I visited a film-service group that flies its own camera drones and pays for its own repairs. It wants a guarded eight-rotor drone, flown through video goggles, to carry a box cinema camera through tight rooms and close to actors. It would take 200 a year.

**The job**
- Carry a 1.2 kg camera on its 1/4-20 screw. Tilt it by hand from level to at least 30° up, slide it at least 35 mm fore and aft, and supply 12 V at 1.5 A.
- Pass no more than a tenth of the rotor-speed vibration to the camera in a hover.
- Hover for 0.11 h at about 1,000 W.
- Weigh no more than 4.5 kg ready to fly, and fit a case compartment 420 mm square with the antennas off.
- Keep walls and door frames off the blades. They would like fingers and sleeves kept out too.
- Survive a 4 g landing with the pack off the ground.
- Work from -10 to 40 °C in dry weather.

**What they already own**
- Six-inch three-blade propellers, 5 mm bore.
- Packs of 22.2 V and 5.6 Ah: 155 x 55 x 50 mm, 0.86 kg, XT90 plug, two straps 20 mm wide and 2 mm thick.
- Video units, 32.5 x 30.5 x 14.5 mm, M1.6 threads on a 25.5 mm square. The pilot camera is 20 mm across its screw faces, with two M2 threads a side 7 mm apart, and must tilt through 30°.

**Repairs**
Crews change propellers and motors on location with hand tools. Nobody solders there.

**Price and our side**
They expect to pay about 2,500 dollars without camera and pack. We are a short-run mechanical and electronics workshop. There is no money for moulds or press tools, and one fitter builds each craft.

**Design reasoning**

**Eight rotors in a 420 mm square**

The camera weighs 1.2 kg and the pack 0.86 kg. With about 2.07 kg of craft I reckon with 4.1 kg, or 40 N. A 4 g landing is then 161 N, the camera pushes on its mount with 47 N, and the pack with 34 N.

Eight six-inch discs do not fit side by side. Even bare, the tightest packing needs a square of 447 mm. So I stack them in four coaxial pairs, 200 mm apart across the craft and 170 mm along it. With guards 192 mm across their flats, the outline is 392 x 362 mm.

Back-to-back motors would put a pair's discs about 55 mm apart and nearly double the height of the posts between the guards. I turn the motors to face each other, which brings the discs to 30 mm. Each then turns within half a millimetre of the middle of its own guard plate. The two studs end 9 mm apart, enough to take off a nut 6.2 mm high and a hub of 7 mm.

**What guards the blades**

Two flat plates, 3 mm thick and 28 mm apart on 22 posts, ring the discs. The bore is 156 mm, so a 152.4 mm propeller has 1.8 mm at the tip. Full duct walls 1.5 mm thick would keep fingers out at the sides, but add about 85 g in nylon and close the way by which propellers are changed. I leave the sides open and report that below.

Carbon laminate would be much stiffer. It also costs several times as much and conducts, close to solder joints. The motors' bending stays in separate tracks, so the price decides: phenolic laminate, routed. The cost is a softer guard. Between posts, a ring spans up to 113 mm. At 9 mm wide, 100 N would bend it by 100 x 113³ / (48 x 7,000 x 182) = 2.4 mm, and 76 N by the 1.8 mm to the blade. So the rings are 18 mm wide, which makes them eight times as stiff for about 0.1 kg: 100 N bends one by 0.3 mm. Beside the nose cheeks and the tail housing there is room for only 13 and 12 mm. A harder knock can still crack a ring.

**Tracks that hold the motors**

Four lengthwise tracks, two above and two below, each carry two motors between a pair of rails. Printed nylon tracks would be some forty times less stiff than aluminium, with 1.8 mm to spare at the blades. I mill the rails from 3 mm 7075-T6. One rail shape serves all eight places. Triangular windows take about 70 g off the craft, which helps the mass limit, and their 1.6 mm corners suit a 3 mm cutter.

Landing loads a rail more than thrust does. Each foot bears on both rails of a lower track, 102 mm from the brace. At the 4.5 kg limit a 4 g landing puts 44 N on a foot, so 22 N on a rail. That is 2,240 N mm on two 3 x 3 mm chords (97 mm³), or 23 MPa against a yield of about 500, and twice that if only two feet touch. End brackets, motor seats and cross braces are 7075 too. The posts are turned 6061-T6, tapped at both ends.

**Rotor torque and current**

Each motor is a bought 2809 outrunner driving its propeller directly. At the 1,210 W that I expect in a hover, each motor's 151 W at an estimated 232 turns a second is at most 151 / 1,458 = 0.104 N m, against 0.12 lasting. At the 4.5 kg limit it is 0.114, too close on a guessed efficiency: the motors' heat must be measured. At 22 N of thrust a rotor needs 488 W ideally, or about 750 W at 65 % efficiency. At 30,000 rpm that is 0.24 N m for a rotor alone, against a peak of 0.27. Two sharing a disc's air would need 0.34 at 22 N each, so a pair can't reach that; twice the hover thrust takes 0.21. The thrust runs along the shaft into one of the motor's two 4 x 9 x 4 mm ball bearings, each with a static rating of around 200 N.

Eight motors at 45 A would draw 360 A, far beyond the plug. The flight controller holds the sum to 90 A, or 160 A for five seconds. Such bursts overload the plug, and a 45 A peak the upper motors' 30 A connectors; how hot they get has to be tested. The hover draws 1,210 / 22.2 = 55 A. Thrust goes with power to the two-thirds, so 160 A gives (160 / 55)^(2/3) = 2.0 times the weight.

**Pack and feet**

The pack hangs in the middle under a routed battery plate. A 3 mm gap above that plate passes the 2 mm straps. The pack needs 57 mm under its pads, which leaves 7 mm below it and 5 mm below the straps. Legs on the lower tracks' covers would stand only 33 mm from the middle. The pack's ends, at 77.5 mm, would then touch once the craft pitched about 10°, and I estimate that it would tip on to the pack on a 20° slope. So four feet straddle the lower tracks outside the motors, with soles from 96 to 108 mm, which leaves the pack 18 mm to shift for balance. They use the rail threads that hold the shells on the upper tracks.

At 200 craft a year without moulds, feet, lower covers and bridge shells are printed in PA12 powder, so light slots need no extra pieces. With 44 N upward and 22 N lengthwise on a foot, I estimate 4 MPa in its struts and 8 MPa where its screws bear, against 42. That needs a drop test.

**A camera that floats and tilts**

The mount's base sits between the cushions of six gel bushes. With 0.15 kg of mount, 1.35 kg on 6 x 35 N/mm resonates at 63 Hz. It passes 1 / ((232 / 63)² - 1) = 8 % of the hover vibration. The bushes centre on y = -9.3 and the camera slot on y = -9.5, so with the camera at mid-slot the load sits over them.

The platform turns on two M3 screws and is held by two stays, whose clamp screws slide 15 mm in the side cheeks. The slot's end stops it at 35°. Level, it rests on the cheeks and the clamps carry nothing. The hard case is a small tilt, where the stays lie flat. At 5°, with the camera in its foremost hole, 76 mm ahead of the pivot, and about 5 mm less for the height of its centre, a 4 g landing turns the platform with 47 x 71 = 3,300 N mm, and the stays' lever is 11 mm, so each takes 150 N. An M3 drawn to 1,000 N holds 300 N by friction at 0.15 on two faces. In the first degree or so it may slip, and the platform then settles on its rest.

The pilot camera weighs about 8 g and sits between two nose cheeks 23 mm apart, with a 1.5 mm acetal shim each side. One M2 screw a side is its pivot. The other clamps it in an arc slot of 35°.

**Boards and leads**

One eight-channel speed controller lies between the plates under a milled heat sink, with the flight controller on soft grommets above. A regulator under the deck gives the camera 12 V and up to 2 A. The upper motors' leads end in four keyed plugs that go in through the deck. The lower motors' leads pass through grommets in the lower plate and are soldered. Ties hold the leads inside the tracks, and clips under the deck hold the thin ones away from the rotors.

**Building it**

The fitter builds the tracks aside, with motors and propellers. Screws through the lower plate take the posts and lower tracks, and each lower track then gets its cover and two feet. The battery plate's four long screws then serve as studs for the speed controller and heat sink. Deck, camera base, tail and regulator are a second assembly, which drops on to the posts. After that nothing is soldered. Platform, upper tracks, shells and antennas follow. Propellers come off again for the first power-up.

**Against the hand-over note**

- Camera: met. 35° of tilt for 30°, 38.5 mm of slide for 35, 12 V at 2 A for 1.5.
- Vibration: 8 % by calculation, to be tested.
- Hover of 0.11 h: to be tested, and probably missed with the camera. The ideal power for four discs at 10.1 N each is 607 W, so 1,000 W needs 61 % overall. At 50 % it is 1,210 W and, using 110 of the pack's 124 Wh, 0.091 h. At the 4.5 kg limit that falls to 0.091 x (4.1 / 4.5)^1.5 = 0.08 h, and the grilles take more. Would the group accept so short a flight? If not, the whole must come down to about 3.6 kg.
- Mass: to be weighed with the added parts on. As modelled, the whole comes to about 4.1 kg. The bare craft is specified at 2,070 g, my tally of its pieces. The side walls asked for below bring the whole to about 4.2 kg, so the grilles and lower plugs must stay within the last 0.3 kg.
- Case: met, 392 x 362 mm in 420 square.
- Guarding: to be tested for walls and frames. They stop 19.8 mm outside the tips at a light touch. At about 590 N on one ring its laminate reaches 590 x 113 / (4 x 162) = 103 MPa, where it may crack and bare the blade, and sooner where the ring is narrow. Missed for fingers and sleeves, which can enter the 28 mm gap and, from above and below, the open discs. Removable side walls, notched for the control dipole that crosses the rear rings, and disc grilles must stop a fingertip short of the blades; their mesh and loss of thrust have to be worked out. These screens, and the lower plugs named in this list, aren't in the model below yet, and both hold up its release.
- Landing: strength to be tested. On level ground the pack clears by 7 mm and its straps by 5 mm at rest; the drop test must show how far they sink at 4 g. The feet stand outside the pack's ends, so they touch first in a pitched landing too, and I estimate that the craft tips only on a slope of about 45°. A stone more than 5 mm high can still touch a strap, so rough ground would need longer feet; I have to ask the group.
- Temperature: to be tested, above all the speed controller at 40 °C.
- Propellers, pack and video set: met. 5 mm studs, 57 mm under the pads for 52 of pack and strap, M1.6 screws on a 25.5 mm square, 20 mm between the shims. Pilot tilt is 35° for 30°.
- Repairs: met for propellers and, with spares that already have their plugs on, for the upper four motors. Missed for the lower four, which need the deck off and a soldering iron. Their leads must end in keyed plugs too, reached from below; room for these clear of the rotors has to be found. A cracked guard costs a whole plate.
- Price: not costed. Phenolic sheet, one rail shape and printed covers serve it. Parts, printing and the fitter's hours have to be added up against 2,500 dollars before release.

The main lead has no fuse, because a blown one would drop the craft. A short could then burn the pack, so the leads' insulation must be proved first.

design.py (build123d, millimetres) builds the pieces and their assembly, and ends with product, the parts list, where each made piece names the folder of its shop programs. Its other words: bodies: what moves as one, the first standing still; joins: how the copies of a body hold; joints: a tree, each at 0 in the pose drawn; holds_by: the pair that keeps a setting, or hand, or load; stops: copies that meet at the end of a range; loops: pins that close a linkage; cables: drawn only; order: each copy with the way it comes from, and how far; show: about six seconds of the product at work; along: threaded on before the wire is fixed; yearly: how many are made in a year; spec: the ratings, loads, sizes and flows of such a product; drives: what moves each axis; tools: tool points with their payload; balances: it walks, flies, swims or balances. Part 1 of 3:

FILE: design.py
"""Guarded coaxial X8 cinelifter, 6 inch, 6S. x across, -y forward, z up; the feet stand on z = 0."""
import math

from build123d import *


# Battery plate: the pack's two 20 mm straps pass between it and the lower plate
SPACER_D, SPACER_L = 6, 3
BATTERY_PLATE, BATTERY_WINDOW = [(28, 43), (25.5, 46), (25.5, 55), (19, 62)], (24, 76)  # a quarter of its outline
BATTERY_PAD, BATTERY_PAD_X = (12, 84, 2), 20
PACK_H, STRAP_T, PACK_CLEAR = 50, 2, 5  # the 6S 5.6 Ah pack hangs under the pads, between the feet, with its straps clear of the ground
BATTERY_Z = PACK_CLEAR + STRAP_T + PACK_H + BATTERY_PAD[2]  # the plate's underside

# Rotor pattern and guard plates
MOTOR_X, MOTOR_Y = 100, 85
GUARD_BORE, GUARD_FLATS, GUARD_SIDES = 156, 192, 12
PLATE_T, PLATE_R = 3, 2
POST_D, POST_L, POST_THREAD, POST_CHAMFER = 5.5, 28, 10.5, 0.3  # knurled on the lathe
LOWER_Z = BATTERY_Z + PLATE_T + SPACER_L  # underside of the lower plate
FLOOR_Z = LOWER_Z + PLATE_T
ROOF_Z = FLOOR_Z + POST_L
DECK_Z = ROOF_Z + PLATE_T
NOSE_Y, TAIL_Y = -124.5, 132.5
NOSE_X, TAIL_X = 18, 24  # here the guards give way to the nose cheeks and the tail housing
WAIST = (150, 3)  # notch between the guards of one side
RIM_POST_R, RIM_POST_ANGLE = 83.5, 15
END_POST_X, END_POST_Y, MID_POST_X = 9, 167, 42  # from a track's middle
BAY_POST, TAIL_POST = (24.5, 52), (27, 123)
DECK_EYES, DECK_EYE_W, DECK_EYE_L = (-52, -102), 16, 9
DECK_SLOT_X, DECK_SLOT_YS, DECK_SLOT = 35, (-15, 10), (7, 15)
DECK_WINDOW_Y, DECK_WINDOW = 66, (38, 28)  # for the satellite receiver's lead, and a finger to the regulator's plug
LEAD_SLOT_AT, LEAD_SLOT = (44, 14), (22, 11)  # for the lower motors' leads
LINER_WALL, LINER_LIP = 1, 1.5  # its grommet

# Screw holes
M3, M3_CLEAR, M3_CORE, M3_SINK = 3, 3.4, 2.5, 6.72  # countersink for ISO 10642
M2, M2_CLEAR, M2_CORE, M2_HEAD, M2_SINK, VIDEO_CLEAR = 2, 2.2, 1.6, 5.4, 4.48, 1.8
TAPPING_CLEAR, TAPPING_PILOT = 2.4, 1.7
LEAD_IN = 0.3

# Tracks; heights run from the plate that carries the track
RAIL_T, RAIL_IN, RAIL_END = 3, 17.5, 170.5
RAIL_OUT = RAIL_IN + RAIL_T
RAIL_TOP, RAIL_ARCH, RAIL_NOSE, RAIL_KNEE, RAIL_FOOT = 36, 20, 15, 84, 163
RAIL_CHORD, RAIL_WEB, RAIL_R = 3, 2.5, 1.6  # the web is a strut's width along the chords
RAIL_BAYS = [(5, 32, 2), (40, 70, 2), (103, 159, 4)]  # from, to, number of windows
RAIL_EYE = 8
TRACK_SCREW_H, END_SCREW_H, END_SCREW_IN, COVER_SCREW_Y = 28, 5.5, 1, 36
SHELL_SCREW = (102, 25)  # a button head on each flank, behind the rear motor; on the lower tracks these threads hold the feet
BRACKET_L, BRACKET_H, BRACKET_FLOOR, BRACKET_EAR = 7.4, 8.5, 2, 5
SEAT_H, SEAT_T, SEAT_L, SEAT_EAR, SEAT_TOP, SEAT_SCREW_Y, SEAT_EYE = 22.5, 3, 30, 5.5, 31.5, 10, 8  # the seat between the rails
SEAT_CHAMFER = 0.5  # leads seats and brackets in between the rails
BRACE_T, BRACE_FOOT, BRACE_BAR, BRACE_TOP, BRACE_IN, BRACE_OUT = 6, 46, 3, 31.5, 12, 23.5
BRACE_LIP, BRACE_PLAY = 24, 0.3  # the outer lip only guides the rail, which is screwed to the inner post
BRACE_ARM = [(38.5, BRACE_BAR), (37.5, 7), (BRACE_OUT, 20)]
BRACE_WINDOWS = [[(17, 3), (34, 3), (33, 6), (21.5, 16.5), (17, 16.5)], [(12, 7.5), (12, 20), (3, 14)]]
BRACE_CROSS = (11.5, 16.5, 23)  # heights of the cross: under and over its middle, and at its arms' ends

# Printed shells
SHELL_HALF, SHELL_TOP, SHELL_END, SHELL_KNEE, SHELL_NOSE = 23, 40, 172.3, 97, 18.7
SHELL_CHAMFER, SHELL_WALL, SHELL_PLAY, SHELL_LEG = (5.5, 3.5), 1.8, 0.25, 16.7
SHELL_END_PLAY, SHELL_STRIP = 0.6, 1  # the strip carries the line of the brace up each flank
SHELL_WINDOW = [(13.3, -174), (11, -108), (6, -102.5)]
LEDGE_Y, LEDGE_H, COWL_R, COWL_H = -112, 36, 13, 29
LOUVRES, LOUVRE_Y, LOUVRE_PITCH, LOUVRE_W = 10, -43, 8.6, 3.2
LOUVRE = [(5, 0), (14, 0), (17, 2.4), (20.5, 2.4)]
HEX_VENTS, HEX_W, HEX_L, HEX_RIM = [(-11, -89), (0, -89), (11, -89), (-5.7, -74), (5.7, -74)], 10, 15.5, 1
ROSE_Y, ROSE_W, ROSE_L, ROSE_HOLE, ROSE_R = -56, 16, 18, 2.4, 5
SCOOP = [(5, 49), (10.5, 55), (10.5, 66), (8.5, 71)]
SCOOP_FIN, SCOOP_PITCH, SCOOP_RAMP = 1.2, 3, (24, 16)
GROOVE_W, GROOVE_DEEP, GROOVE_PITCH = 1.7, 0.8, 4.7
GROOVES = [(16, -109, -9, 4), (18, -67, -2, 3), (18, 82, -2, 3)]  # from x, first y, sweep, count
SHELL_LUG_D, SHELL_LUG_H = 6.4, 22.5
COVER_L, COVER_H, COVER_CHAMFER = 82, 38, 1.5  # cover under each lower track
FOOT_L, FOOT_KNEE, FOOT_SOLE, FOOT_WINDOW = 12, 34, 7, [(17, 37), (4.5, 61)]  # the feet stand outside the pack's ends
LIGHT, LIGHT_H, LIGHT_SCREW_Y, LIGHT_BOSS = (22, 76, 1), 30, 27, 5.5  # light strip
LIGHT_PLUG_Y, LIGHT_PLUG_H = -10, 6  # its plug hangs beside the brace, between the two rotors

# Motor 2809 and propeller; M3 on a 19 circle, M5 shaft
MOTOR_H, MOTOR_PCD, MOTOR_FOOT_D, MOTOR_FOOT_T, MOTOR_TUBE_D, MOTOR_TUBE_H = 21, 19, 30, 3.5, 12, 17  # foot and bearing tube
STATOR_D, STATOR_H, STATOR_Z, TEETH, TOOTH_W, COIL_T = 28, 9, 7, 12, 2.2, 1.1
BELL_D, BELL_Z, YOKE_T, POLES, AIR_GAP, BELL_CAP_T, BELL_SPOKES = 34, 6.5, 1, 14, 0.25, 1.5, 6  # magnets and air gap
BEARING, BEARING_Z = (4, 9, 4), 2.2  # 684
STUD_D, STUD_L = 5, 14  # a pair's studs stand 9 apart, so that nut and hub come off between them
PROP_D, PROP_PITCH, PROP_HUB_D, PROP_HUB_H, BLADES = 152.4, 114.3, 13, 7, 3
BLADE = [(5, 6.5, 2.6), (12, 11, 1.9), (22, 15.5, 1.5), (34, 15.5, 1.3), (48, 13, 1.1), (62, 9.5, 0.9), (72, 5.5, 0.7), (PROP_D / 2 - 0.1, 2.5, 0.5)]  # radius, chord, thickness

# Nose and pilot camera
CHEEK_IN, CHEEK_T, CHEEK_REAR, CHEEK_SCREW_Y, CHEEK_PLAY, CHEEK_THREAD = 11.5, 5, -99, -108, 0.2, 8
CHEEK_FRONT = [(-134, LOWER_Z), (-138, FLOOR_Z + 4), (-138, ROOF_Z - 5), (-128, DECK_Z)]
EYE_Y, EYE_Z, EYE_TILT, EYE_RANGE, EYE_ARC, EYE_RECESS = -121, FLOOR_Z + 12, 10, 35, 7, 2.7
WAVE_WASHER = (2.2, 5, 0.5)  # DIN 137, under the pilot camera's screws
EYE_BODY, EYE_THREAD, EYE_CHAMFER, LENS_RING, LENS_D = (20, 13, 21.2), 4.5, 1.5, 19, 13.5  # O3 camera, 20 across its screw faces
EYE_NOTCH_AT, EYE_NOTCH = (7.6, 8.2), (2.6, 1)
SHIM_W, SHIM_T = 6, CHEEK_IN - EYE_BODY[0] / 2

# Cinema camera mount
MOUNT_HALF, MOUNT_FRONT, MOUNT_REAR = 30, -48, 46
BASE_T, BASE_WINDOW, BASE_WINDOW_Y = 2.5, (12, 48), -4  # the window is room for the camera screw's key
# The base floats between the two cushions of six gel bushes: 1.35 kg on 6 x 35 N/mm is 63 Hz, which passes 8 % of a hover's 232 Hz
DAMPER_AT, DAMPER_D, DAMPER_H, DAMPER_NECK, DAMPER_SQUEEZE = [(12, -38), (18, -20), (12, 30)], 11, 3, 8, 0.4  # the rear pairs stand clear of the camera screws' heads
BASE_Z = DECK_Z + DAMPER_H + BASE_T  # top of the base
SLEEVE_D, SLEEVE_BORE, SLEEVE_FLANGE = 5, 3.2, 1
SLEEVE_L = 2 * DAMPER_H + BASE_T  # under its flange
TILT_T, TILT_TOP, TILT_EAR_R, TILT_HEEL_ANGLE = 5, BASE_Z + 8, 5, 30
TILT_WAIST_YS, TILT_WAIST_Z, TILT_SCREW_YS, TILT_THREAD = (-11, -7), BASE_Z + 4, (-18, 41), 4.5
PIVOT_Y, PIVOT_Z, PIVOT_BORE, TILT_RANGE = 36, BASE_Z + 6.5, 3.2, 35
CLAMP_Y, CLAMP_Z, STAY_PIN_Y, STAY_PIN_Z, STAY_T, STAY_W, CLAMP_SLOT = -44, BASE_Z + 4, 0, BASE_Z + 8.5, 2.5, 9, 3.1  # at full tilt a stay stands 34 degrees to its slot
NUT_CHANNEL, NUT_CHANNEL_RUN = (5.6, 2.5), 5  # holds the clamp's M3 nut by its flats, and runs on past the slot
STAY_EYE, STAY_RECESS, STAY_BUSH = 5, (6.2, 1.5), (3.2, 4.9, 1.1)  # the screw is drawn tight on a bush, and the stay turns free
STAY_L = math.hypot(STAY_PIN_Y - CLAMP_Y, STAY_PIN_Z - CLAMP_Z)
STAY_ANGLE = math.degrees(math.atan2(STAY_PIN_Z - CLAMP_Z, STAY_PIN_Y - CLAMP_Y))
RAISED = Vector(STAY_PIN_Y - PIVOT_Y, STAY_PIN_Z - PIVOT_Z).rotate(Axis.Z, -TILT_RANGE) + Vector(PIVOT_Y, PIVOT_Z)
CLAMP_END = RAISED.X - math.sqrt(STAY_L**2 - (RAISED.Y - CLAMP_Z) ** 2)  # the slot's end stops the tilt
PLATFORM_Z, PLATFORM_T, PLATFORM_HALF, PLATFORM_FRONT, PLATFORM_REAR, WING_REAR = BASE_Z + 16.5, 4, 24.9, -59, 41, -15
FINGER_IN, FINGER_OUT, FINGER_END, FORK_Y = 6, 17, 56, 37
LUG_T, LUG_FRONT, LUG_Z, PLATFORM_R = 6, 30, BASE_Z + 3, 2.2
STRIP_T, STRIP_FRONT, STRIP_BOSS_R = 6, -57, 4  # under each wing; it rests on the cheek and carries the stay's pin
CAMERA_HOLE = 6.5  # for 1/4-20 camera screws
CAMERA_HOLES = [(0, -40), (0, 21), (-15, -9), (15, -9), (-15, 13), (15, 13)]
CAMERA_SLOT, WING_SCREW_YS = (-32, 13), (-54, -37)
PAD_T, PAD_WAIST, PAD_REAR, PAD_WINDOW_W, PAD_WINDOWS = 2, 23, 32, 7.6, [(0, -53.5, 25), (-15, -34, 16.5), (15, -34, 16.5)]

# Plugs of the upper motors, and the guides that hold their sockets under the deck
MOTOR_PLUG, MOTOR_POLES, MOTOR_PLUG_KEY, MOTOR_PLUG_TOP = (11.5, 5.3), 3.5, 1.5, DECK_Z + 7.5  # MR30
MOTOR_SOCKET_L, MOTOR_SOCKET_NOSE, MOTOR_SOCKET_CAP, SHROUD_T = 7, 6, 1, 0.8
GUIDE_X, GUIDE, GUIDE_DOWN, GUIDE_PLAY, GUIDE_WAY, GUIDE_WINDOW = 48, (14, 19), 10, 0.15, (8, 3), (12.4, 17.4)  # the way is for the light's lead
GUIDE_SCREW, GUIDE_LUG = (-3.5, 12.5), 6
MOTOR_SOCKET_Z = ROOF_Z - GUIDE_DOWN

# Tail housing
HOUSING_HALF, HOUSING_FRONT, HOUSING_REAR, HOUSING_H, HOUSING_CHAMFER = 22.5, 98, 134.5, 11, 5
HOUSING_RIB_YS, HOUSING_RIB_H = (112, 133), 1  # one runs forward from each antenna
HOUSING_SCREW_X, HOUSING_SCREW_YS, INSERT_D, INSERT_L = 15, (106, 126), 4, 4
TAIL_HALF, TAIL_END, TAIL_BOTTOM, TAIL_TOP, TAIL_WALL = 21.5, 152, LOWER_Z + 2, ROOF_Z + 1, 2.5
GPS, GPS_Y = (20, 20, 7), 117
ANTENNA_X, ANTENNA_Y, ANTENNA_TOP, ANTENNA_HEAD, ANTENNA_STEM, ANTENNA_SLEEVE = 14.5, 140, DECK_Z + 115, (21.6, 21), 3.5, 4.7
SMA_D, SMA_HOLE, SMA_HEX, SMA_NUT_H, SMA_PITCH = 6.35, 6.5, 8, 2, 0.706  # SMA, 1/4-36
DIPOLE_Y, DIPOLE_Z, DIPOLE_L, DIPOLE_HUB = 158, FLOOR_Z + 17, 147, (6, 20)
WHIP_X, WHIP_Y, WHIP_Z, WHIP_TOP, WHIP_FOOT = -21.5, 155, FLOOR_Z + 23, DECK_Z + 52, (3.4, 10)
DIPOLE_MOUTH, DIPOLE_JAW, DIPOLE_FORK, AERIAL_HOLE, AERIAL_PLAY = 5.1, 1.3, (12.5, 1.8), 4, 0.15  # snap cradle, end forks, and holes that pass a coaxial plug
DIPOLE_BED_GAP = (6, 5)  # parts the cradle's bed into two pads, clear of the lead's hole
WIRE_D, TIP_D, TIP_L = 1.2, 3.3, 11
XT90, XT90_Z, XT90_EAR, XT90_POLES = (21, 18, 10.2), FLOOR_Z + 6.5, 15, 11  # XT90 panel plug

# Electronics bay
ESC_HALF, ESC_WING, ESC_NECK, ESC_FRONT, ESC_REAR, ESC_T, ESC_LIFT = 29, 44, 20, -56, 100, 2, 5
ESC_SCREW, ESC_TAIL_SCREW, BOARD_HOLE = (15, 49), (16, 95.5), 3.2
ESC_Z = FLOOR_Z + ESC_LIFT
CHANNEL_PITCH, PHASE_PITCH, PHASE_X, PHASE_HOLE, FET_X = 22, 7, 26.5, 2, 19.5
BATTERY_X, BATTERY_Y, BATTERY_HOLE, BATTERY_LEAD_D = 6.5, 93.5, 4.8, 6.5  # for 8 AWG
AUX_X, AUX_Y, AUX_H, AUX_POLES = -13, 73, 10, 2.5  # the regulator's plug, reached through the deck's window
SINK_NOTCH = (10, 48)  # clear of the harness socket
STANDOFF_FLATS = 5.5
SINK_HALF, SINK_END, SINK_T, SINK_FLOOR, SINK_GROOVE, SINK_GROOVE_XS = 23, 53, 5, 1.5, 3.4, (2.3, 6.9, 20.1)
SINK_Z = ESC_Z + ESC_T + SPACER_L
THERMAL_PAD = (6, 86, 2.5)  # squeezed to 2 on the transistors
FC, FC_PATTERN, GROMMET_D, GROMMET_H, GROMMET_NECK, GROMMET_SQUEEZE = (42, 62, 1.6), 30.5, 6.5, 8, 4, 0.6
FC_HARNESS_X, FC_PLUG_X, FC_GPS_X, FC_LIGHT_Y, FC_LIGHT_PAIR = -7, 8, -12, -4.5, 1.5  # a light socket has a pair of poles on each side of its middle
FC_Z = SINK_Z + SINK_T + (GROMMET_H - FC[2]) / 2
REGULATOR, CAN_H, CAN_WALL, CAN_NOTCH = (40, 30, 1.6), 7, 1.2, (16, 4)
REGULATOR_PAD_X, REGULATOR_OUT_X, REGULATOR_PAD_Y = 6, 2, -11.5
REGULATOR_Y = sum(HOUSING_SCREW_YS) / 2
REGULATOR_Z = ROOF_Z - SPACER_L  # its bare side; the parts hang down
VIDEO, VIDEO_Y, VIDEO_PATTERN = (32.5, 30.5, 14.5), -79, 25.5
RECEIVER, RECEIVER_Y = (13, 20, 3), 117
SOCKET, SOCKET_AT, SOCKET_FEED = (9, 8, 4.5), (-38, 23), 4  # its mouth faces forward, where the lead is tied through the deck's two slots
LEAD_D, LEAD_PITCH, LEAD_H, LEAD_Y, LIGHT_LEAD_H = 2.3, 2.4, 12.4, 5.5, 19.1
COAX_X, COAX_Z, CLIP_X, CLIP_YS, CLIP, CLIP_ROOM = 10, ROOF_Z - 2.5, 10.8, (-46, 86), (9, 9, 1), (4.4, 2.8)  # the clips keep the thin leads 11 and more from the rotors
VIDEO_PORT_Z, PIGTAIL_Z, LIGHT_LEAD_Z = FLOOR_Z + 11, FLOOR_Z + 15, FLOOR_Z + 12  # heights of the thin leads in the bay
RECEIVER_LEAD_ZS, WHIP_LEAD_Z = (FLOOR_Z + 14, ROOF_Z - 6.5), FLOOR_Z + 7
TIE, TIE_X, TIE_HS = (2.5, 0.9), 9.5, (11.2, 23.7)  # keeps a track's leads out of the propellers

SIDES = (-1, 1)
UP = (Align.CENTER, Align.CENTER, Align.MIN)
DOWN = (Align.CENTER, Align.CENTER, Align.MAX)
RIM_POST = (MOTOR_X + RIM_POST_R * math.cos(math.radians(RIM_POST_ANGLE)), MOTOR_Y + RIM_POST_R * math.sin(math.radians(RIM_POST_ANGLE)))


def both(x, y):
    return [(s * x, y) for s in SIDES]


def four(x, y):
    return both(x, -y) + both(x, y)


def symmetric(points):
    """A right half and its mirror image, as one outline."""
    return list(points) + [(-x, y) for x, y in reversed(points) if x]


def polygon(points, radius=0):
    turn = sum(a[0] * b[1] - b[0] * a[1] for a, b in zip(points, points[1:] + points[:1]))
    with BuildSketch() as sketch:
        Polygon(*(points if turn > 0 else points[::-1]), align=None)
        if radius:
            fillet(sketch.vertices(), radius)
    return sketch.sketch


def turned(profile):
    with BuildPart() as part:
        with BuildSketch(Plane.XZ):
            add(polygon(profile))
        revolve(axis=Axis.Z)
    return part.part


def blind(d, core, thread, drilled):
    """The room of a blind tapped hole under z = 0, with the drill's point."""
    return turned([(0, 0), (d / 2, 0), (d / 2, -thread), (core / 2, -thread), (core / 2, -drilled), (0, -drilled - 0.18 * core)])


PLAIN_POSTS = four(*RIM_POST) + four(*BAY_POST) + both(*TAIL_POST)
END_POSTS = [(s * MOTOR_X + x, y) for s in SIDES for x, y in four(END_POST_X, END_POST_Y)]
MID_POSTS = [(s * MOTOR_X + x, y) for s in SIDES for x, y in both(MID_POST_X, 0)]
POSTS = PLAIN_POSTS + END_POSTS + MID_POSTS
TRACK_SCREWS = four(END_POST_X, END_POST_Y) + both(MID_POST_X, 0)
CHEEK_SCREWS = both(CHEEK_IN + CHEEK_T / 2, CHEEK_SCREW_Y)
DAMPERS = [p for x, y in DAMPER_AT for p in both(x, y)]
HOUSING_SCREWS = [p for y in HOUSING_SCREW_YS for p in both(HOUSING_SCREW_X, y)]
REGULATOR_HOLES = [(x, y - REGULATOR_Y) for x, y in HOUSING_SCREWS]
GUIDE_SCREWS = four(GUIDE_X + GUIDE_SCREW[0], GUIDE_SCREW[1])
VIDEO_HOLES = four(VIDEO_PATTERN / 2, VIDEO_PATTERN / 2)
ESC_HOLES = four(*ESC_SCREW) + both(*ESC_TAIL_SCREW)
FC_HOLES = four(FC_PATTERN / 2, FC_PATTERN / 2)
TILT_SCREWS = [p for y in TILT_SCREW_YS for p in both(MOUNT_HALF - TILT_T / 2, y)]
MOTOR_HOLES = four(MOTOR_PCD / math.sqrt(8), MOTOR_PCD / math.sqrt(8))
WING_SCREWS = [p for y in WING_SCREW_YS for p in both(MOUNT_HALF - STRIP_T / 2, y)]
LIGHT_HOLES = [(0, s * LIGHT_SCREW_Y) for s in SIDES]
ESC_OUTLINE = symmetric([(ESC_NECK, ESC_FRONT), (ESC_NECK, -ESC_WING - 1), (ESC_HALF, -ESC_WING - 1), (ESC_HALF, ESC_WING + 1), (ESC_NECK, ESC_WING + 1), (ESC_NECK, ESC_REAR)])


# ---------------------------------------------------------------- frame
def guard_outline():
    r, step = GUARD_FLATS / 2 / math.cos(math.pi / GUARD_SIDES), 2 * math.pi / GUARD_SIDES
    rim = [(MOTOR_X + r * math.cos((k + 0.5) * step), MOTOR_Y + r * math.sin((k + 0.5) * step)) for k in range(-2, 5)]  # a rear guard's corners, from waist to tail
    with BuildSketch() as sketch:
        add(polygon(symmetric([(NOSE_X, NOSE_Y), *[(x, -y) for x, y in rim[::-1]], (WAIST[0], -WAIST[1]), WAIST, *rim, (TAIL_X, TAIL_Y)]), PLATE_R))
        with Locations(*four(MOTOR_X, MOTOR_Y)):
            Circle(GUARD_BORE / 2, mode=Mode.SUBTRACT)
        with Locations(*POSTS, *CHEEK_SCREWS):
            Circle(M3_CLEAR / 2, mode=Mode.SUBTRACT)
    return sketch.sketch


def make_upper_plate():
    with BuildPart() as plate:
        with BuildSketch():
            add(guard_outline())
            with Locations(*[(0, y) for y in DECK_EYES]):
                add(polygon(symmetric([(4, -DECK_EYE_L), (DECK_EYE_W / 2 + 1.5, 0)]), PLATE_R), mode=Mode.SUBTRACT)
            with Locations(*[p for y in DECK_SLOT_YS for p in both(DECK_SLOT_X, y)]):
                RectangleRounded(*DECK_SLOT, 3, mode=Mode.SUBTRACT)
            with Locations(*both(GUIDE_X, 0)):
                RectangleRounded(*GUIDE_WINDOW, RAIL_R, mode=Mode.SUBTRACT)
            with Locations(SOCKET_AT):
                Circle(SOCKET_FEED / 2, mode=Mode.SUBTRACT)
            with Locations((0, DECK_WINDOW_Y)):
                RectangleRounded(*DECK_WINDOW, 3, mode=Mode.SUBTRACT)
            with Locations(*DAMPERS, *HOUSING_SCREWS):
                Circle(M3_CLEAR / 2, mode=Mode.SUBTRACT)
            with Locations(*GUIDE_SCREWS):
                Circle(TAPPING_CLEAR / 2, mode=Mode.SUBTRACT)
        extrude(amount=PLATE_T)
    return plate.part


def make_lower_plate():
    with BuildPart() as plate:
        with BuildSketch():
            add(guard_outline())
            with Locations(*four(*LEAD_SLOT_AT)):
                SlotOverall(*LEAD_SLOT, mode=Mode.SUBTRACT)
            with Locations(*ESC_HOLES):
                Circle(M3_CLEAR / 2, mode=Mode.SUBTRACT)
            with Locations(*[(x, y + VIDEO_Y) for x, y in VIDEO_HOLES]):
                Circle(VIDEO_CLEAR / 2, mode=Mode.SUBTRACT)
        extrude(amount=PLATE_T)
    return plate.part


def make_post():
    r, t = POST_D / 2, POST_THREAD
    end = [(M3_CORE / 2, t), (M3 / 2, t), (M3 / 2, LEAD_IN), (M3 / 2 + LEAD_IN, 0), (r - POST_CHAMFER, 0), (r, POST_CHAMFER)]
    return turned(end + [(x, POST_L - z) for x, z in reversed(end)])


def make_battery_plate():
    """Its underside, with the countersinks, is up."""
    with BuildPart() as plate:
        with BuildSketch():
            add(polygon(symmetric([(x, -y) for x, y in BATTERY_PLATE[::-1]] + BATTERY_PLATE), RAIL_R))
            RectangleRounded(*BATTERY_WINDOW, 6, mode=Mode.SUBTRACT)
        extrude(amount=PLATE_T)
        with Locations(*[(x, y, PLATE_T) for x, y in four(*ESC_SCREW)]):
            CounterSinkHole(M3_CLEAR / 2, M3_SINK / 2, counter_sink_angle=90)
    return plate.part


def make_battery_pad():
    with BuildPart() as pad:
        with BuildSketch():
            RectangleRounded(*BATTERY_PAD[:2], 4)
        extrude(amount=BATTERY_PAD[2])
    return pad.part


# ---------------------------------------------------------------- tracks
RAIL_UNDER = [(RAIL_KNEE + 7, RAIL_ARCH), (RAIL_FOOT - 2, 3), (RAIL_FOOT, 0)]
RAIL_THREADS = both(COVER_SCREW_Y, TRACK_SCREW_H) + both(*SHELL_SCREW)
RAIL_SINKS = [(0, TRACK_SCREW_H)] + [(s * y, h) for s in SIDES for y, h in ((MOTOR_Y - SEAT_SCREW_Y, TRACK_SCREW_H), (MOTOR_Y + SEAT_SCREW_Y, TRACK_SCREW_H), (END_POST_Y - END_SCREW_IN, END_SCREW_H))]


def rail_windows():
    """Triangles between the two chords, point up and point down in turn."""
    def fall(y, start, end):
        return start[1] + max(y - start[0], 0) * (end[1] - start[1]) / (end[0] - start[0])

    def top(y):
        return (y, fall(y, (RAIL_KNEE, RAIL_TOP), (RAIL_END, RAIL_NOSE)) - RAIL_CHORD)

    def low(y):
        return (y, fall(y, *RAIL_UNDER[:2]) + RAIL_CHORD)

    for start, end, count in RAIL_BAYS:
        step = (end - start) / (count + 1)
        for k in range(count):
            base, tip = (low, top) if k % 2 else (top, low)
            y = start + (k + 1) * step
            yield [base(y - step + RAIL_WEB), base(y + step - RAIL_WEB), tip(y)]


def make_truss_rail():
    """Lies flat: x along the track, y its height, the outer face up."""
    with BuildPart() as rail:
        with BuildSketch():
            add(polygon(symmetric([*RAIL_UNDER, (RAIL_END, 0), (RAIL_END, RAIL_NOSE), (RAIL_KNEE, RAIL_TOP)]), RAIL_R))
            for window in rail_windows():
                for s in SIDES:
                    add(polygon([(s * y, h) for y, h in window], RAIL_R), mode=Mode.SUBTRACT)
            with Locations(*both(MOTOR_Y, TRACK_SCREW_H)):
                Circle(RAIL_EYE / 2, mode=Mode.SUBTRACT)
        extrude(amount=RAIL_T)
        with Locations(Plane.XY.offset(RAIL_T)):
            with Locations(*RAIL_SINKS):
                CounterSinkHole(M3_CLEAR / 2, M3_SINK / 2, counter_sink_angle=90)
            with Locations(*RAIL_THREADS):
                Hole(M3 / 2)
    return rail.part


def make_end_bracket():
    with BuildPart() as bracket:
        Box(2 * RAIL_IN, BRACKET_L, BRACKET_H, align=UP)
        chamfer(bracket.edges().group_by(Axis.Z)[0], SEAT_CHAMFER)
        with Locations((0, 0, BRACKET_FLOOR)):
            Box(2 * (RAIL_IN - BRACKET_EAR), 2 * BRACKET_L, BRACKET_H, align=UP, mode=Mode.SUBTRACT)
        with Locations(*both(END_POST_X, 0)):
            Hole(M3_CLEAR / 2)
        with BuildSketch(Plane.YZ):
            with Locations((END_SCREW_IN, END_SCREW_H)):
                Circle(M3 / 2)
        extrude(amount=RAIL_IN, both=True, mode=Mode.SUBTRACT)
    return bracket.part


def make_motor_seat():
    with BuildPart() as seat:
        Box(2 * RAIL_IN, SEAT_L, SEAT_TOP - SEAT_H, align=UP)
        chamfer(seat.edges().group_by(Axis.Z)[0], SEAT_CHAMFER)
        with Locations((0, 0, SEAT_T)):
            Box(2 * (RAIL_IN - SEAT_EAR), 2 * SEAT_L, SEAT_TOP, align=UP, mode=Mode.SUBTRACT)
        Hole(SEAT_EYE / 2)
        with Locations(*MOTOR_HOLES):
            Hole(M3_CLEAR / 2)
        with BuildSketch(Plane.YZ):
            with Locations(*both(SEAT_SCREW_Y, TRACK_SCREW_H - SEAT_H)):
                Circle(M3 / 2)
        extrude(amount=RAIL_IN, both=True, mode=Mode.SUBTRACT)
    return seat.part


def make_cross_brace():
    """Lies flat: x across the track, y its height."""
    under, over, arm = BRACE_CROSS
    with BuildPart() as brace:
        with BuildSketch() as profile:
            add(polygon(symmetric([(BRACE_FOOT, 0), (BRACE_FOOT, BRACE_BAR), *BRACE_ARM, (BRACE_OUT, BRACE_TOP), (BRACE_IN, BRACE_TOP), (BRACE_IN, arm + 1.5), (0, over)])))
            corners = [(BRACE_ARM[0]), BRACE_ARM[1], BRACE_ARM[2], (BRACE_IN, arm + 1.5), (0, over)]
            fillet([v for v in profile.vertices() if any(math.dist((abs(v.X), v.Y), c) < 0.01 for c in corners)], RAIL_R)
            with Locations(*both(RAIL_IN + (RAIL_T + BRACE_PLAY) / 2, BRACE_TOP)):
                SlotOverall(2 * (BRACE_TOP - RAIL_ARCH + BRACE_PLAY) + RAIL_T + BRACE_PLAY, RAIL_T + BRACE_PLAY, rotation=90, mode=Mode.SUBTRACT)
            with Locations(*both(BRACE_OUT, BRACE_LIP)):
                Rectangle(2 * (BRACE_OUT - RAIL_IN - 1), BRACE_TOP, align=(Align.CENTER, Align.MIN), mode=Mode.SUBTRACT)
            for window in BRACE_WINDOWS:
                for s in SIDES:
                    add(polygon([(s * x, h) for x, h in window], RAIL_R), mode=Mode.SUBTRACT)
            add(polygon(symmetric([(BRACE_IN + 1, BRACE_BAR), (0, under)]), RAIL_R), mode=Mode.SUBTRACT)
        extrude(amount=BRACE_T / 2, both=True)
        with BuildSketch(Plane.XZ):
            with Locations(*both(MID_POST_X, 0)):
                Circle(M3_CLEAR / 2)
        extrude(amount=-BRACE_BAR, mode=Mode.SUBTRACT)
        with Locations((0, TRACK_SCREW_H)):
            Cylinder(M3 / 2, 2 * BRACE_OUT, rotation=(0, 90, 0), mode=Mode.SUBTRACT)
    return brace.part


def shell_body(half, end, sunk):
    """The bridge's chamfered roof and sloping ends, sunk below the outer skin."""
    def section(y):
        top = SHELL_TOP - sunk - max(abs(y) - SHELL_KNEE, 0) * (SHELL_TOP - SHELL_NOSE) / (SHELL_END - SHELL_KNEE)
        flat = SHELL_HALF - SHELL_CHAMFER[0]
        drop = (half - flat) * SHELL_CHAMFER[1] / SHELL_CHAMFER[0]
        return Wire.make_polygon([(x, y, z) for x, z in symmetric([(half, -1), (half, top - drop), (flat, top)])])
    return Solid.make_loft([section(y) for y in (-end, -SHELL_KNEE, SHELL_KNEE, end)], ruled=True)


def hexagon(w, l):
    return polygon(symmetric([(0, -l / 2), (w / 2, -l / 4), (w / 2, l / 4), (0, l / 2)]))


def shell_grooves():
    with BuildPart() as grooves:
        with BuildSketch():
            for x, first, sweep, count in GROOVES:
                for y in (first - k * GROOVE_PITCH for k in range(count)):
                    for s in SIDES:
                        add(polygon([(s * x, y), (s * (SHELL_HALF + 1), y + sweep), (s * (SHELL_HALF + 1), y + sweep - GROOVE_W), (s * x, y - GROOVE_W)]))
        extrude(amount=SHELL_TOP + 1)
        add(shell_body(SHELL_HALF + 2, SHELL_END, GROOVE_DEEP), mode=Mode.SUBTRACT)
    return grooves.part


def light_bosses(roof):
    with BuildPart() as bosses:
        with BuildSketch(Plane.XY.offset(LIGHT_H + LIGHT[2])):
            with Locations(*LIGHT_HOLES):
                Circle(LIGHT_BOSS / 2)
        extrude(amount=roof - LIGHT_H - LIGHT[2])
    return bosses.part


def cover_holes():
    """What both covers of a track leave free: the brace's lips, four countersunk screws and the light strip's pilots."""
    sink = turned([(0, 0), (M3_SINK / 2, 0), (M3_CLEAR / 2, (M3_CLEAR - M3_SINK) / 2), (M3_CLEAR / 2, -3), (0, -3)])
    with BuildPart() as holes:
        Box(3 * SHELL_HALF, BRACE_T + 0.8, BRACE_LIP + 0.5, align=UP)
        with Locations(*[Pos(x, y, TRACK_SCREW_H) * Rot(0, math.copysign(90, x), 0) for x, y in four(SHELL_HALF, COVER_SCREW_Y)]):
            add(sink)
        with Locations(*[(x, y, LIGHT_H) for x, y in LIGHT_HOLES]):
            Cylinder(TAPPING_PILOT / 2, 7, align=UP)
    return holes.part


def make_bridge_shell():
    inner = RAIL_OUT + SHELL_PLAY
    with BuildPart() as shell:
        add(shell_body(SHELL_HALF, SHELL_END, 0))
        add(shell_body(inner, RAIL_END + SHELL_END_PLAY, SHELL_WALL), mode=Mode.SUBTRACT)
        with BuildSketch(Plane.YZ):  # the side walls follow the rails' arch
            add(polygon(symmetric([(SHELL_END + 1, -2), (SHELL_END + 1, 0.2), (RAIL_FOOT - 1, 0.2), (RAIL_FOOT - 3, 3), (RAIL_KNEE + 6, RAIL_ARCH)])))
        extrude(amount=2 * SHELL_HALF, both=True, mode=Mode.SUBTRACT)
        with Locations((0, -SHELL_END), (0, SHELL_END)):  # open between the legs
            Box(2 * SHELL_LEG, 6, RAIL_NOSE + 0.5, align=UP, mode=Mode.SUBTRACT)
        with BuildSketch(Plane.XY.offset(COWL_H)):  # cowl over the front motor's screws
            with Locations((0, -SHELL_KNEE)):
                Circle(COWL_R)
                Rectangle(2 * (RAIL_IN - SEAT_EAR) - 1, 2 * COWL_R, align=(Align.CENTER, Align.MAX), mode=Mode.INTERSECT)
        extrude(amount=LEDGE_H - COWL_H - 1)
        with BuildSketch(Plane.YZ):  # ledge that carries it
            add(polygon([(LEDGE_Y, LEDGE_H - 1.5), (-SHELL_KNEE, LEDGE_H - 1.5), (-SHELL_KNEE, SHELL_TOP - 1), (LEDGE_Y, LEDGE_H - 0.4)]))
        extrude(amount=COWL_R, both=True)
        with BuildSketch(Plane.XY.offset(LEDGE_H)):
            add(polygon(symmetric(SHELL_WINDOW)))
        extrude(amount=SHELL_TOP, mode=Mode.SUBTRACT)
        with BuildSketch():
            add(polygon(symmetric([SHELL_WINDOW[0], (SHELL_WINDOW[1][0] + 0.3, LEDGE_Y)])))
        extrude(amount=SHELL_TOP, mode=Mode.SUBTRACT)
        with BuildSketch(Plane.XY.offset(SHELL_TOP - 7)):  # vents through the roof
            for y in (LOUVRE_Y + k * LOUVRE_PITCH for k in range(LOUVRES)):
                for s in SIDES:
                    add(polygon([(s * x, y + v - LOUVRE_W / 2) for x, v in LOUVRE] + [(s * x, y + v + LOUVRE_W / 2) for x, v in LOUVRE[::-1]]))
            with Locations(*HEX_VENTS):
                add(hexagon(HEX_W - 2 * HEX_RIM, HEX_L - 3 * HEX_RIM))
            with Locations((0, ROSE_Y)):
                with PolarLocations(ROSE_R, 6, 30):
                    Circle(ROSE_HOLE / 2)
            add(polygon(symmetric(SCOOP)))
            with Locations((0, (SCOOP[0][1] + SCOOP[-1][1]) / 2)):
                with GridLocations(SCOOP_PITCH, 0, 3, 1):
                    Rectangle(SCOOP_FIN, SCOOP[-1][1] - SCOOP[0][1] + 2, mode=Mode.SUBTRACT)
        extrude(amount=8, mode=Mode.SUBTRACT)
        with BuildSketch(Plane.XY.offset(SHELL_TOP)):  # their sunk rims
            with Locations(*HEX_VENTS):
                add(hexagon(HEX_W, HEX_L))
            with Locations((0, ROSE_Y)):
                add(hexagon(ROSE_W, ROSE_L))
        extrude(amount=-GROOVE_DEEP, mode=Mode.SUBTRACT)
        with BuildSketch(Plane.YZ):  # ramp behind the scoop
            y = SCOOP[-1][1]
            add(polygon([(y - 3, SHELL_TOP + 0.5), (y - 3, SHELL_TOP - GROOVE_DEEP), (y + SCOOP_RAMP[1], SHELL_TOP), (y + SCOOP_RAMP[1], SHELL_TOP + 0.5)]))
        extrude(amount=SCOOP_RAMP[0] / 2, both=True, mode=Mode.SUBTRACT)
        add(shell_grooves(), mode=Mode.SUBTRACT)
        with Locations(*[(x, y, SHELL_NOSE) for x, y in both(END_POST_X, END_POST_Y)]):  # lugs over the rear screws
            Cylinder(SHELL_LUG_D / 2, SHELL_LUG_H - SHELL_NOSE, align=UP)
            Hole(SHELL_LUG_D / 2 - 1.2)
        with Locations(*[(x, y, BRACE_LIP) for x, y in both(SHELL_HALF, 0)]):
            Box(2 * SHELL_STRIP, BRACE_T, BRACE_TOP - BRACE_LIP, align=UP)
        with Locations((0, *SHELL_SCREW)):
            Cylinder(M3_CLEAR / 2, 3 * SHELL_HALF, rotation=(0, 90, 0), mode=Mode.SUBTRACT)
        add(light_bosses(SHELL_TOP - 1))
        add(cover_holes(), mode=Mode.SUBTRACT)
    return shell.part


def make_lower_cover():
    """z runs down from the lower plate."""
    with BuildPart() as cover:
        with BuildSketch(Plane.XZ):
            add(polygon(symmetric([(SHELL_HALF, RAIL_ARCH), (SHELL_HALF, COVER_H - COVER_CHAMFER), (SHELL_HALF - COVER_CHAMFER, COVER_H)])))
            Rectangle(2 * (RAIL_OUT + SHELL_PLAY), 2 * RAIL_TOP, mode=Mode.SUBTRACT)
        extrude(amount=COVER_L / 2, both=True)
        with BuildSketch(Plane.XY.offset(RAIL_TOP)):  # light slots
            with GridLocations(19, LOUVRE_PITCH, 2, LOUVRES - 2):
                SlotOverall(10, LOUVRE_W)
        extrude(amount=COVER_H, mode=Mode.SUBTRACT)
        add(light_bosses(RAIL_TOP + 1))
        add(cover_holes(), mode=Mode.SUBTRACT)
    return cover.part


def make_foot():
    """A saddle on both rails of a lower track, its screws at y = 0; z runs down from the lower plate to the sole."""
    fall = lambda y: RAIL_TOP - (SHELL_SCREW[0] + y - RAIL_KNEE) * (RAIL_TOP - RAIL_NOSE) / (RAIL_END - RAIL_KNEE)
    with BuildPart() as foot:
        with BuildSketch(Plane.XZ):
            add(polygon(symmetric([(SHELL_HALF, RAIL_ARCH), (SHELL_HALF, FOOT_KNEE), (FOOT_SOLE, LOWER_Z)])))
            add(polygon(symmetric(FOOT_WINDOW), RAIL_R), mode=Mode.SUBTRACT)
        extrude(amount=FOOT_L / 2, both=True)
        with BuildSketch(Plane.YZ):  # it bears on the sloping edges of the rails
            add(polygon([(-FOOT_L, 0), (FOOT_L, 0), (FOOT_L, fall(FOOT_L)), (-FOOT_L, fall(-FOOT_L))]))
        extrude(amount=RAIL_OUT + SHELL_PLAY, both=True, mode=Mode.SUBTRACT)
        with Locations((0, 0, SHELL_SCREW[1])):
            Cylinder(M3_CLEAR / 2, 3 * SHELL_HALF, rotation=(0, 90, 0), mode=Mode.SUBTRACT)
    return foot.part


def plug_section(more):
    """A motor plug's outline, grown all round; two cut corners key it."""
    w, t, key = MOTOR_PLUG[0] / 2 + more, MOTOR_PLUG[1] / 2 + more, MOTOR_PLUG_KEY + 0.6 * more
    return polygon([(-w, -t), (w - key, -t), (w, key - t), (w, t - key), (w - key, t), (-w, t)], 0.5)


def make_cable_guide():
    """z = 0 is the deck's underside; +x points away from the bay."""
    with BuildPart() as guide:
        with BuildSketch():
            RectangleRounded(*GUIDE, 1)
        extrude(amount=-GUIDE_DOWN)
        with BuildSketch():
            with Locations((GUIDE_SCREW[0], 0)):
                SlotCenterToCenter(2 * GUIDE_SCREW[1], GUIDE_LUG, rotation=90)
            with Locations(*[(GUIDE_SCREW[0], s * GUIDE_SCREW[1]) for s in SIDES]):
                Circle(TAPPING_PILOT / 2, mode=Mode.SUBTRACT)
        extrude(amount=2 - GUIDE_DOWN)
        with BuildSketch():
            with GridLocations(0, 2 * LEAD_Y, 1, 2):
                add(plug_section(GUIDE_PLAY))
        extrude(amount=-GUIDE_DOWN, mode=Mode.SUBTRACT)
        mouths = [wire for face in guide.faces().filter_by(Axis.Z) for wire in face.inner_wires() if wire.length > 2 * MOTOR_PLUG[0]]
        chamfer([edge for wire in mouths for edge in wire.edges()], LEAD_IN)
        with BuildSketch():
            RectangleRounded(*GUIDE_WAY, 0.8)
        extrude(amount=-GUIDE_DOWN, mode=Mode.SUBTRACT)
    return guide.part


def make_motor_socket():
    """Its cap seats on z = 0."""
    with BuildPart() as socket:
        extrude(plug_section(0.5), amount=-MOTOR_SOCKET_CAP)
        extrude(plug_section(0), amount=MOTOR_SOCKET_L)
        extrude(plug_section(-SHROUD_T - 0.05), amount=MOTOR_SOCKET_L + MOTOR_SOCKET_NOSE)
        chamfer(socket.edges().group_by(Axis.Z)[-1], LEAD_IN)
    return socket.part


def make_motor_plug():
    """Its mouth is z = 0."""
    length = MOTOR_PLUG_TOP - MOTOR_SOCKET_Z - MOTOR_SOCKET_L
    with BuildPart() as plug:
        extrude(plug_section(0), amount=length)
        chamfer(plug.edges().group_by(Axis.Z)[-1], LEAD_IN)
        extrude(plug_section(-SHROUD_T), amount=MOTOR_SOCKET_NOSE + 0.5, mode=Mode.SUBTRACT)
    return plug.part


# ---------------------------------------------------------------- nose
def make_nose_cheek(side):
    """Lies flat with its outer face up: x along the craft, y its height."""
    lip, a = NOSE_Y - CHEEK_PLAY, -side
    outline = [(CHEEK_REAR, FLOOR_Z), (lip, FLOOR_Z), (lip, LOWER_Z), *CHEEK_FRONT, (lip, DECK_Z), (lip, ROOF_Z), (CHEEK_REAR, ROOF_Z)]
    ends = [Vector(-a * EYE_Y, EYE_Z) + Vector(0, -EYE_ARC).rotate(Axis.Z, a * turn) for turn in (0, EYE_RANGE / 2, EYE_RANGE)]
    arc = Edge.make_three_point_arc(*ends)
    with BuildPart() as cheek:
        with BuildSketch():
            add(polygon([(-a * y, z) for y, z in outline]))
            with Locations((-a * (lip + 0.9), FLOOR_Z - 0.9), (-a * (lip + 0.9), ROOF_Z + 0.9)):  # reliefs for the plates' edges
                Circle(RAIL_R, mode=Mode.SUBTRACT)
            SlotArc(arc, M2_CLEAR, mode=Mode.SUBTRACT)
        extrude(amount=CHEEK_T)
        with BuildSketch(Plane.XY.offset(CHEEK_T)):
            SlotArc(arc, M2_HEAD)
        extrude(amount=-EYE_RECESS, mode=Mode.SUBTRACT)
        with Locations((-a * EYE_Y, EYE_Z, CHEEK_T)):
            CounterBoreHole(M2_CLEAR / 2, M2_HEAD / 2, EYE_RECESS)
        with Locations(*[Pos(-a * CHEEK_SCREW_Y, z, CHEEK_T / 2) * Rot(turn, 0, 0) for z, turn in ((FLOOR_Z, 90), (ROOF_Z, -90))]):
            add(blind(M3, M3_CORE, CHEEK_THREAD, CHEEK_THREAD + 2), mode=Mode.SUBTRACT)
    return cheek.part


def make_left_nose_cheek():
    return make_nose_cheek(-1)


def make_right_nose_cheek():
    return make_nose_cheek(1)


def make_pilot_camera():
    with BuildPart() as camera:
        Box(*EYE_BODY)
        fillet(camera.edges().filter_by(Axis.Y), 2)
        chamfer(camera.edges().group_by(Axis.Y)[-1], EYE_CHAMFER)
        with BuildSketch(Plane.XZ.offset(EYE_BODY[1] / 2)):
            with Locations(*four(*EYE_NOTCH_AT)):
                Circle(EYE_NOTCH[0] / 2)
        extrude(amount=-EYE_NOTCH[1], mode=Mode.SUBTRACT)
        with BuildSketch(Plane.XZ.offset(EYE_BODY[1] / 2)):
            Circle(LENS_RING / 2)
        extrude(amount=5)
        chamfer(camera.edges().group_by(Axis.Y)[0], 0.8)
        with BuildSketch(Plane.XZ.offset(EYE_BODY[1] / 2 + 5)):
            Circle(LENS_D / 2 + 0.5)
        extrude(amount=-1, mode=Mode.SUBTRACT)
        with Locations(*[(x, 0, z) for z in (0, -EYE_ARC) for x, _ in both(EYE_BODY[0] / 2, 0)]):
            Cylinder(M2 / 2, 2 * EYE_THREAD, rotation=(0, 90, 0), mode=Mode.SUBTRACT)
    return camera.part


def make_camera_shim():
    """Fills the gap between the pilot camera and a cheek, on both screws of that side."""
    with BuildPart() as shim:
        with BuildSketch():
            SlotCenterToCenter(EYE_ARC, SHIM_W)
            with Locations(*both(EYE_ARC / 2, 0)):
                Circle(M2_CLEAR / 2, mode=Mode.SUBTRACT)
        extrude(amount=SHIM_T)
    return shim.part


def make_pilot_lens():
    with BuildPart() as lens:
        with BuildSketch(Plane.XZ):
            with BuildLine():
                Polyline((0, 2.8), (0, 0), (LENS_D / 2 + 0.5, 0), (LENS_D / 2 + 0.5, 1.2), (LENS_D / 2, 1.2))
                RadiusArc((LENS_D / 2, 1.2), (0, 2.8), -15.1)
            make_face()
        revolve(axis=Axis.Z)
    return lens.part

# ---------------------------------------------------------------- cinema camera mount
def make_mount_base():
    """Its underside, with the countersinks, is up."""
    with BuildPart() as base:
        with BuildSketch():
            with Locations((0, (MOUNT_FRONT + MOUNT_REAR) / 2)):
                RectangleRounded(2 * MOUNT_HALF, MOUNT_REAR - MOUNT_FRONT, 2)
            with Locations((0, BASE_WINDOW_Y)):
                RectangleRounded(*BASE_WINDOW, 5, mode=Mode.SUBTRACT)
            with Locations(*DAMPERS):
                Circle(DAMPER_NECK / 2, mode=Mode.SUBTRACT)
        extrude(amount=BASE_T)
        with Locations(*[(x, y, BASE_T) for x, y in TILT_SCREWS]):
            CounterSinkHole(M2_CLEAR / 2, M2_SINK / 2, counter_sink_angle=90)
    return base.part


def make_damper():
    """Stands on the deck; the base sits in its neck, and the sleeve's flange squeezes both cushions."""
    r, neck, top = DAMPER_D / 2, DAMPER_NECK / 2, SLEEVE_L + DAMPER_SQUEEZE
    return turned([(SLEEVE_D / 2, 0), (r - 0.5, 0), (r, 0.5), (r, DAMPER_H), (neck, DAMPER_H), (neck, DAMPER_H + BASE_T), (r, DAMPER_H + BASE_T), (r, top - 1), (r - 1, top), (SLEEVE_D / 2, top)])


def make_damper_sleeve():
    r, flange, top = SLEEVE_D / 2, DAMPER_D / 2, SLEEVE_L + SLEEVE_FLANGE
    return turned([(SLEEVE_BORE / 2, 0), (r - LEAD_IN, 0), (r, LEAD_IN), (r, SLEEVE_L), (flange, SLEEVE_L), (flange, top), (SLEEVE_BORE / 2, top)])


def make_tilt_cheek(side):
    """Lies flat with its inner face up: x along the craft, y its height."""
    a, (step, waist) = -side, TILT_WAIST_YS
    crest = Vector(PIVOT_Y, PIVOT_Z) + Vector(0, TILT_EAR_R).rotate(Axis.Z, -TILT_HEEL_ANGLE)
    heel = crest.Y - (MOUNT_REAR - crest.X) * math.tan(math.radians(TILT_HEEL_ANGLE))
    outline = [(MOUNT_FRONT, BASE_Z), (MOUNT_REAR, BASE_Z), (MOUNT_REAR, heel), (crest.X, crest.Y), (PIVOT_Y, TILT_WAIST_Z), (waist, TILT_WAIST_Z), (step, TILT_TOP), (MOUNT_FRONT, TILT_TOP)]
    with BuildPart() as cheek:
        with BuildSketch() as profile:
            add(polygon([(a * y, z) for y, z in outline]))
            with Locations((a * PIVOT_Y, PIVOT_Z)):
                Circle(TILT_EAR_R)
            fillet([v for v in profile.vertices() if abs(v.Y - TILT_WAIST_Z) < 0.01], RAIL_R)
            with Locations((a * PIVOT_Y, PIVOT_Z)):
                Circle(PIVOT_BORE / 2, mode=Mode.SUBTRACT)
            with Locations((a * (CLAMP_Y + CLAMP_END) / 2, CLAMP_Z)):
                SlotCenterToCenter(CLAMP_END - CLAMP_Y, CLAMP_SLOT, mode=Mode.SUBTRACT)
        extrude(amount=TILT_T)
        with BuildSketch(Plane.XY.offset(TILT_T)):
            with Locations((a * MOUNT_FRONT, CLAMP_Z)):
                RectangleRounded(2 * (CLAMP_END + NUT_CHANNEL_RUN - MOUNT_FRONT), NUT_CHANNEL[0], RAIL_R)
        extrude(amount=-NUT_CHANNEL[1], mode=Mode.SUBTRACT)
        with Locations(*[Pos(a * y, BASE_Z, TILT_T / 2) * Rot(90, 0, 0) for y in TILT_SCREW_YS]):
            add(blind(M2, M2_CORE, TILT_THREAD, TILT_THREAD + 1.5), mode=Mode.SUBTRACT)
    return cheek.part


def make_left_tilt_cheek():
    return make_tilt_cheek(-1)


def make_right_tilt_cheek():
    return make_tilt_cheek(1)


def make_side_strip():
    """Lies flat: x along the craft, y its height."""
    top = PLATFORM_Z - PLATFORM_T
    with BuildPart() as strip:
        with BuildSketch() as profile:
            add(polygon([(STRIP_FRONT, TILT_TOP), (STAY_PIN_Y, TILT_TOP), (STAY_PIN_Y, top), (STRIP_FRONT, top)]))
            with Locations((STAY_PIN_Y, STAY_PIN_Z)):
                Circle(STRIP_BOSS_R)
            fillet([v for v in profile.vertices() if abs(v.Y - TILT_TOP) < 0.01 and v.X > STRIP_FRONT + 1], RAIL_R)
            with Locations((STAY_PIN_Y, STAY_PIN_Z)):
                Circle(M3 / 2, mode=Mode.SUBTRACT)
        extrude(amount=STRIP_T / 2, both=True)
        with Locations(*[(y, top) for y in WING_SCREW_YS]):
            Cylinder(M2 / 2, 2 * (top - TILT_TOP), rotation=(90, 0, 0), mode=Mode.SUBTRACT)
    return strip.part


def make_tilt_stay():
    with BuildPart() as stay:
        with BuildSketch():
            SlotCenterToCenter(STAY_L, STAY_W)
        extrude(amount=STAY_T)
        with Locations((-STAY_L / 2, 0, STAY_T)):
            Hole(PIVOT_BORE / 2)
        with Locations((STAY_L / 2, 0, STAY_T)):
            CounterBoreHole(STAY_EYE / 2, STAY_RECESS[0] / 2, STAY_RECESS[1])
    return stay.part


def make_stay_bush():
    bore, d, length = STAY_BUSH
    return turned([(bore / 2, 0), (d / 2 - LEAD_IN, 0), (d / 2, LEAD_IN), (d / 2, length), (bore / 2, length)])


def fingers(shoulder):
    return [(FINGER_OUT, shoulder), (FINGER_OUT, FINGER_END), (FINGER_IN, FINGER_END), (FINGER_IN, FORK_Y)]


def make_camera_platform():
    """Its top is z = 0."""
    with BuildPart() as platform:
        with BuildSketch():
            add(polygon(symmetric([(MOUNT_HALF, PLATFORM_FRONT), (MOUNT_HALF, WING_REAR), (PLATFORM_HALF, WING_REAR), (PLATFORM_HALF, PLATFORM_REAR), *fingers(PLATFORM_REAR)]), PLATFORM_R))
        extrude(amount=LUG_Z - PLATFORM_Z)
        with BuildSketch(Plane.XY.offset(-PLATFORM_T)):  # two lugs are left for the pivot
            Rectangle(4 * MOUNT_HALF, 4 * FINGER_END)
            with Locations(*both(PLATFORM_HALF, PLATFORM_REAR)):
                RectangleRounded(2 * LUG_T, 2 * (PLATFORM_REAR - LUG_FRONT), 1, mode=Mode.SUBTRACT)
        extrude(amount=-PLATFORM_Z, mode=Mode.SUBTRACT)
        with Locations(*CAMERA_HOLES):
            Hole(CAMERA_HOLE / 2)
        with Locations(*WING_SCREWS):
            CounterSinkHole(M2_CLEAR / 2, M2_SINK / 2, counter_sink_angle=90)
        with BuildSketch():
            with Locations((0, sum(CAMERA_SLOT) / 2)):
                SlotOverall(CAMERA_SLOT[1] - CAMERA_SLOT[0], CAMERA_HOLE, rotation=90)
        extrude(amount=-PLATFORM_T, mode=Mode.SUBTRACT)
        with Locations((0, PIVOT_Y, PIVOT_Z - PLATFORM_Z)):
            Cylinder(M3 / 2, 2 * MOUNT_HALF, rotation=(0, 90, 0), mode=Mode.SUBTRACT)
    return platform.part


def make_camera_pad():
    with BuildPart() as pad:
        with BuildSketch():
            add(polygon(symmetric([(PAD_WAIST, PLATFORM_FRONT), (PAD_WAIST, WING_REAR - 2), (PLATFORM_HALF - 0.4, WING_REAR), (PLATFORM_HALF - 0.4, PAD_REAR), *fingers(PAD_REAR)]), PLATFORM_R))
            for x, start, end in PAD_WINDOWS:
                with Locations((x, (start + end) / 2)):
                    RectangleRounded(PAD_WINDOW_W, end - start, 3, mode=Mode.SUBTRACT)
            with Locations((0, PAD_REAR - 1)):
                Circle(CAMERA_HOLE / 2, mode=Mode.SUBTRACT)
        extrude(amount=PAD_T)
    return pad.part
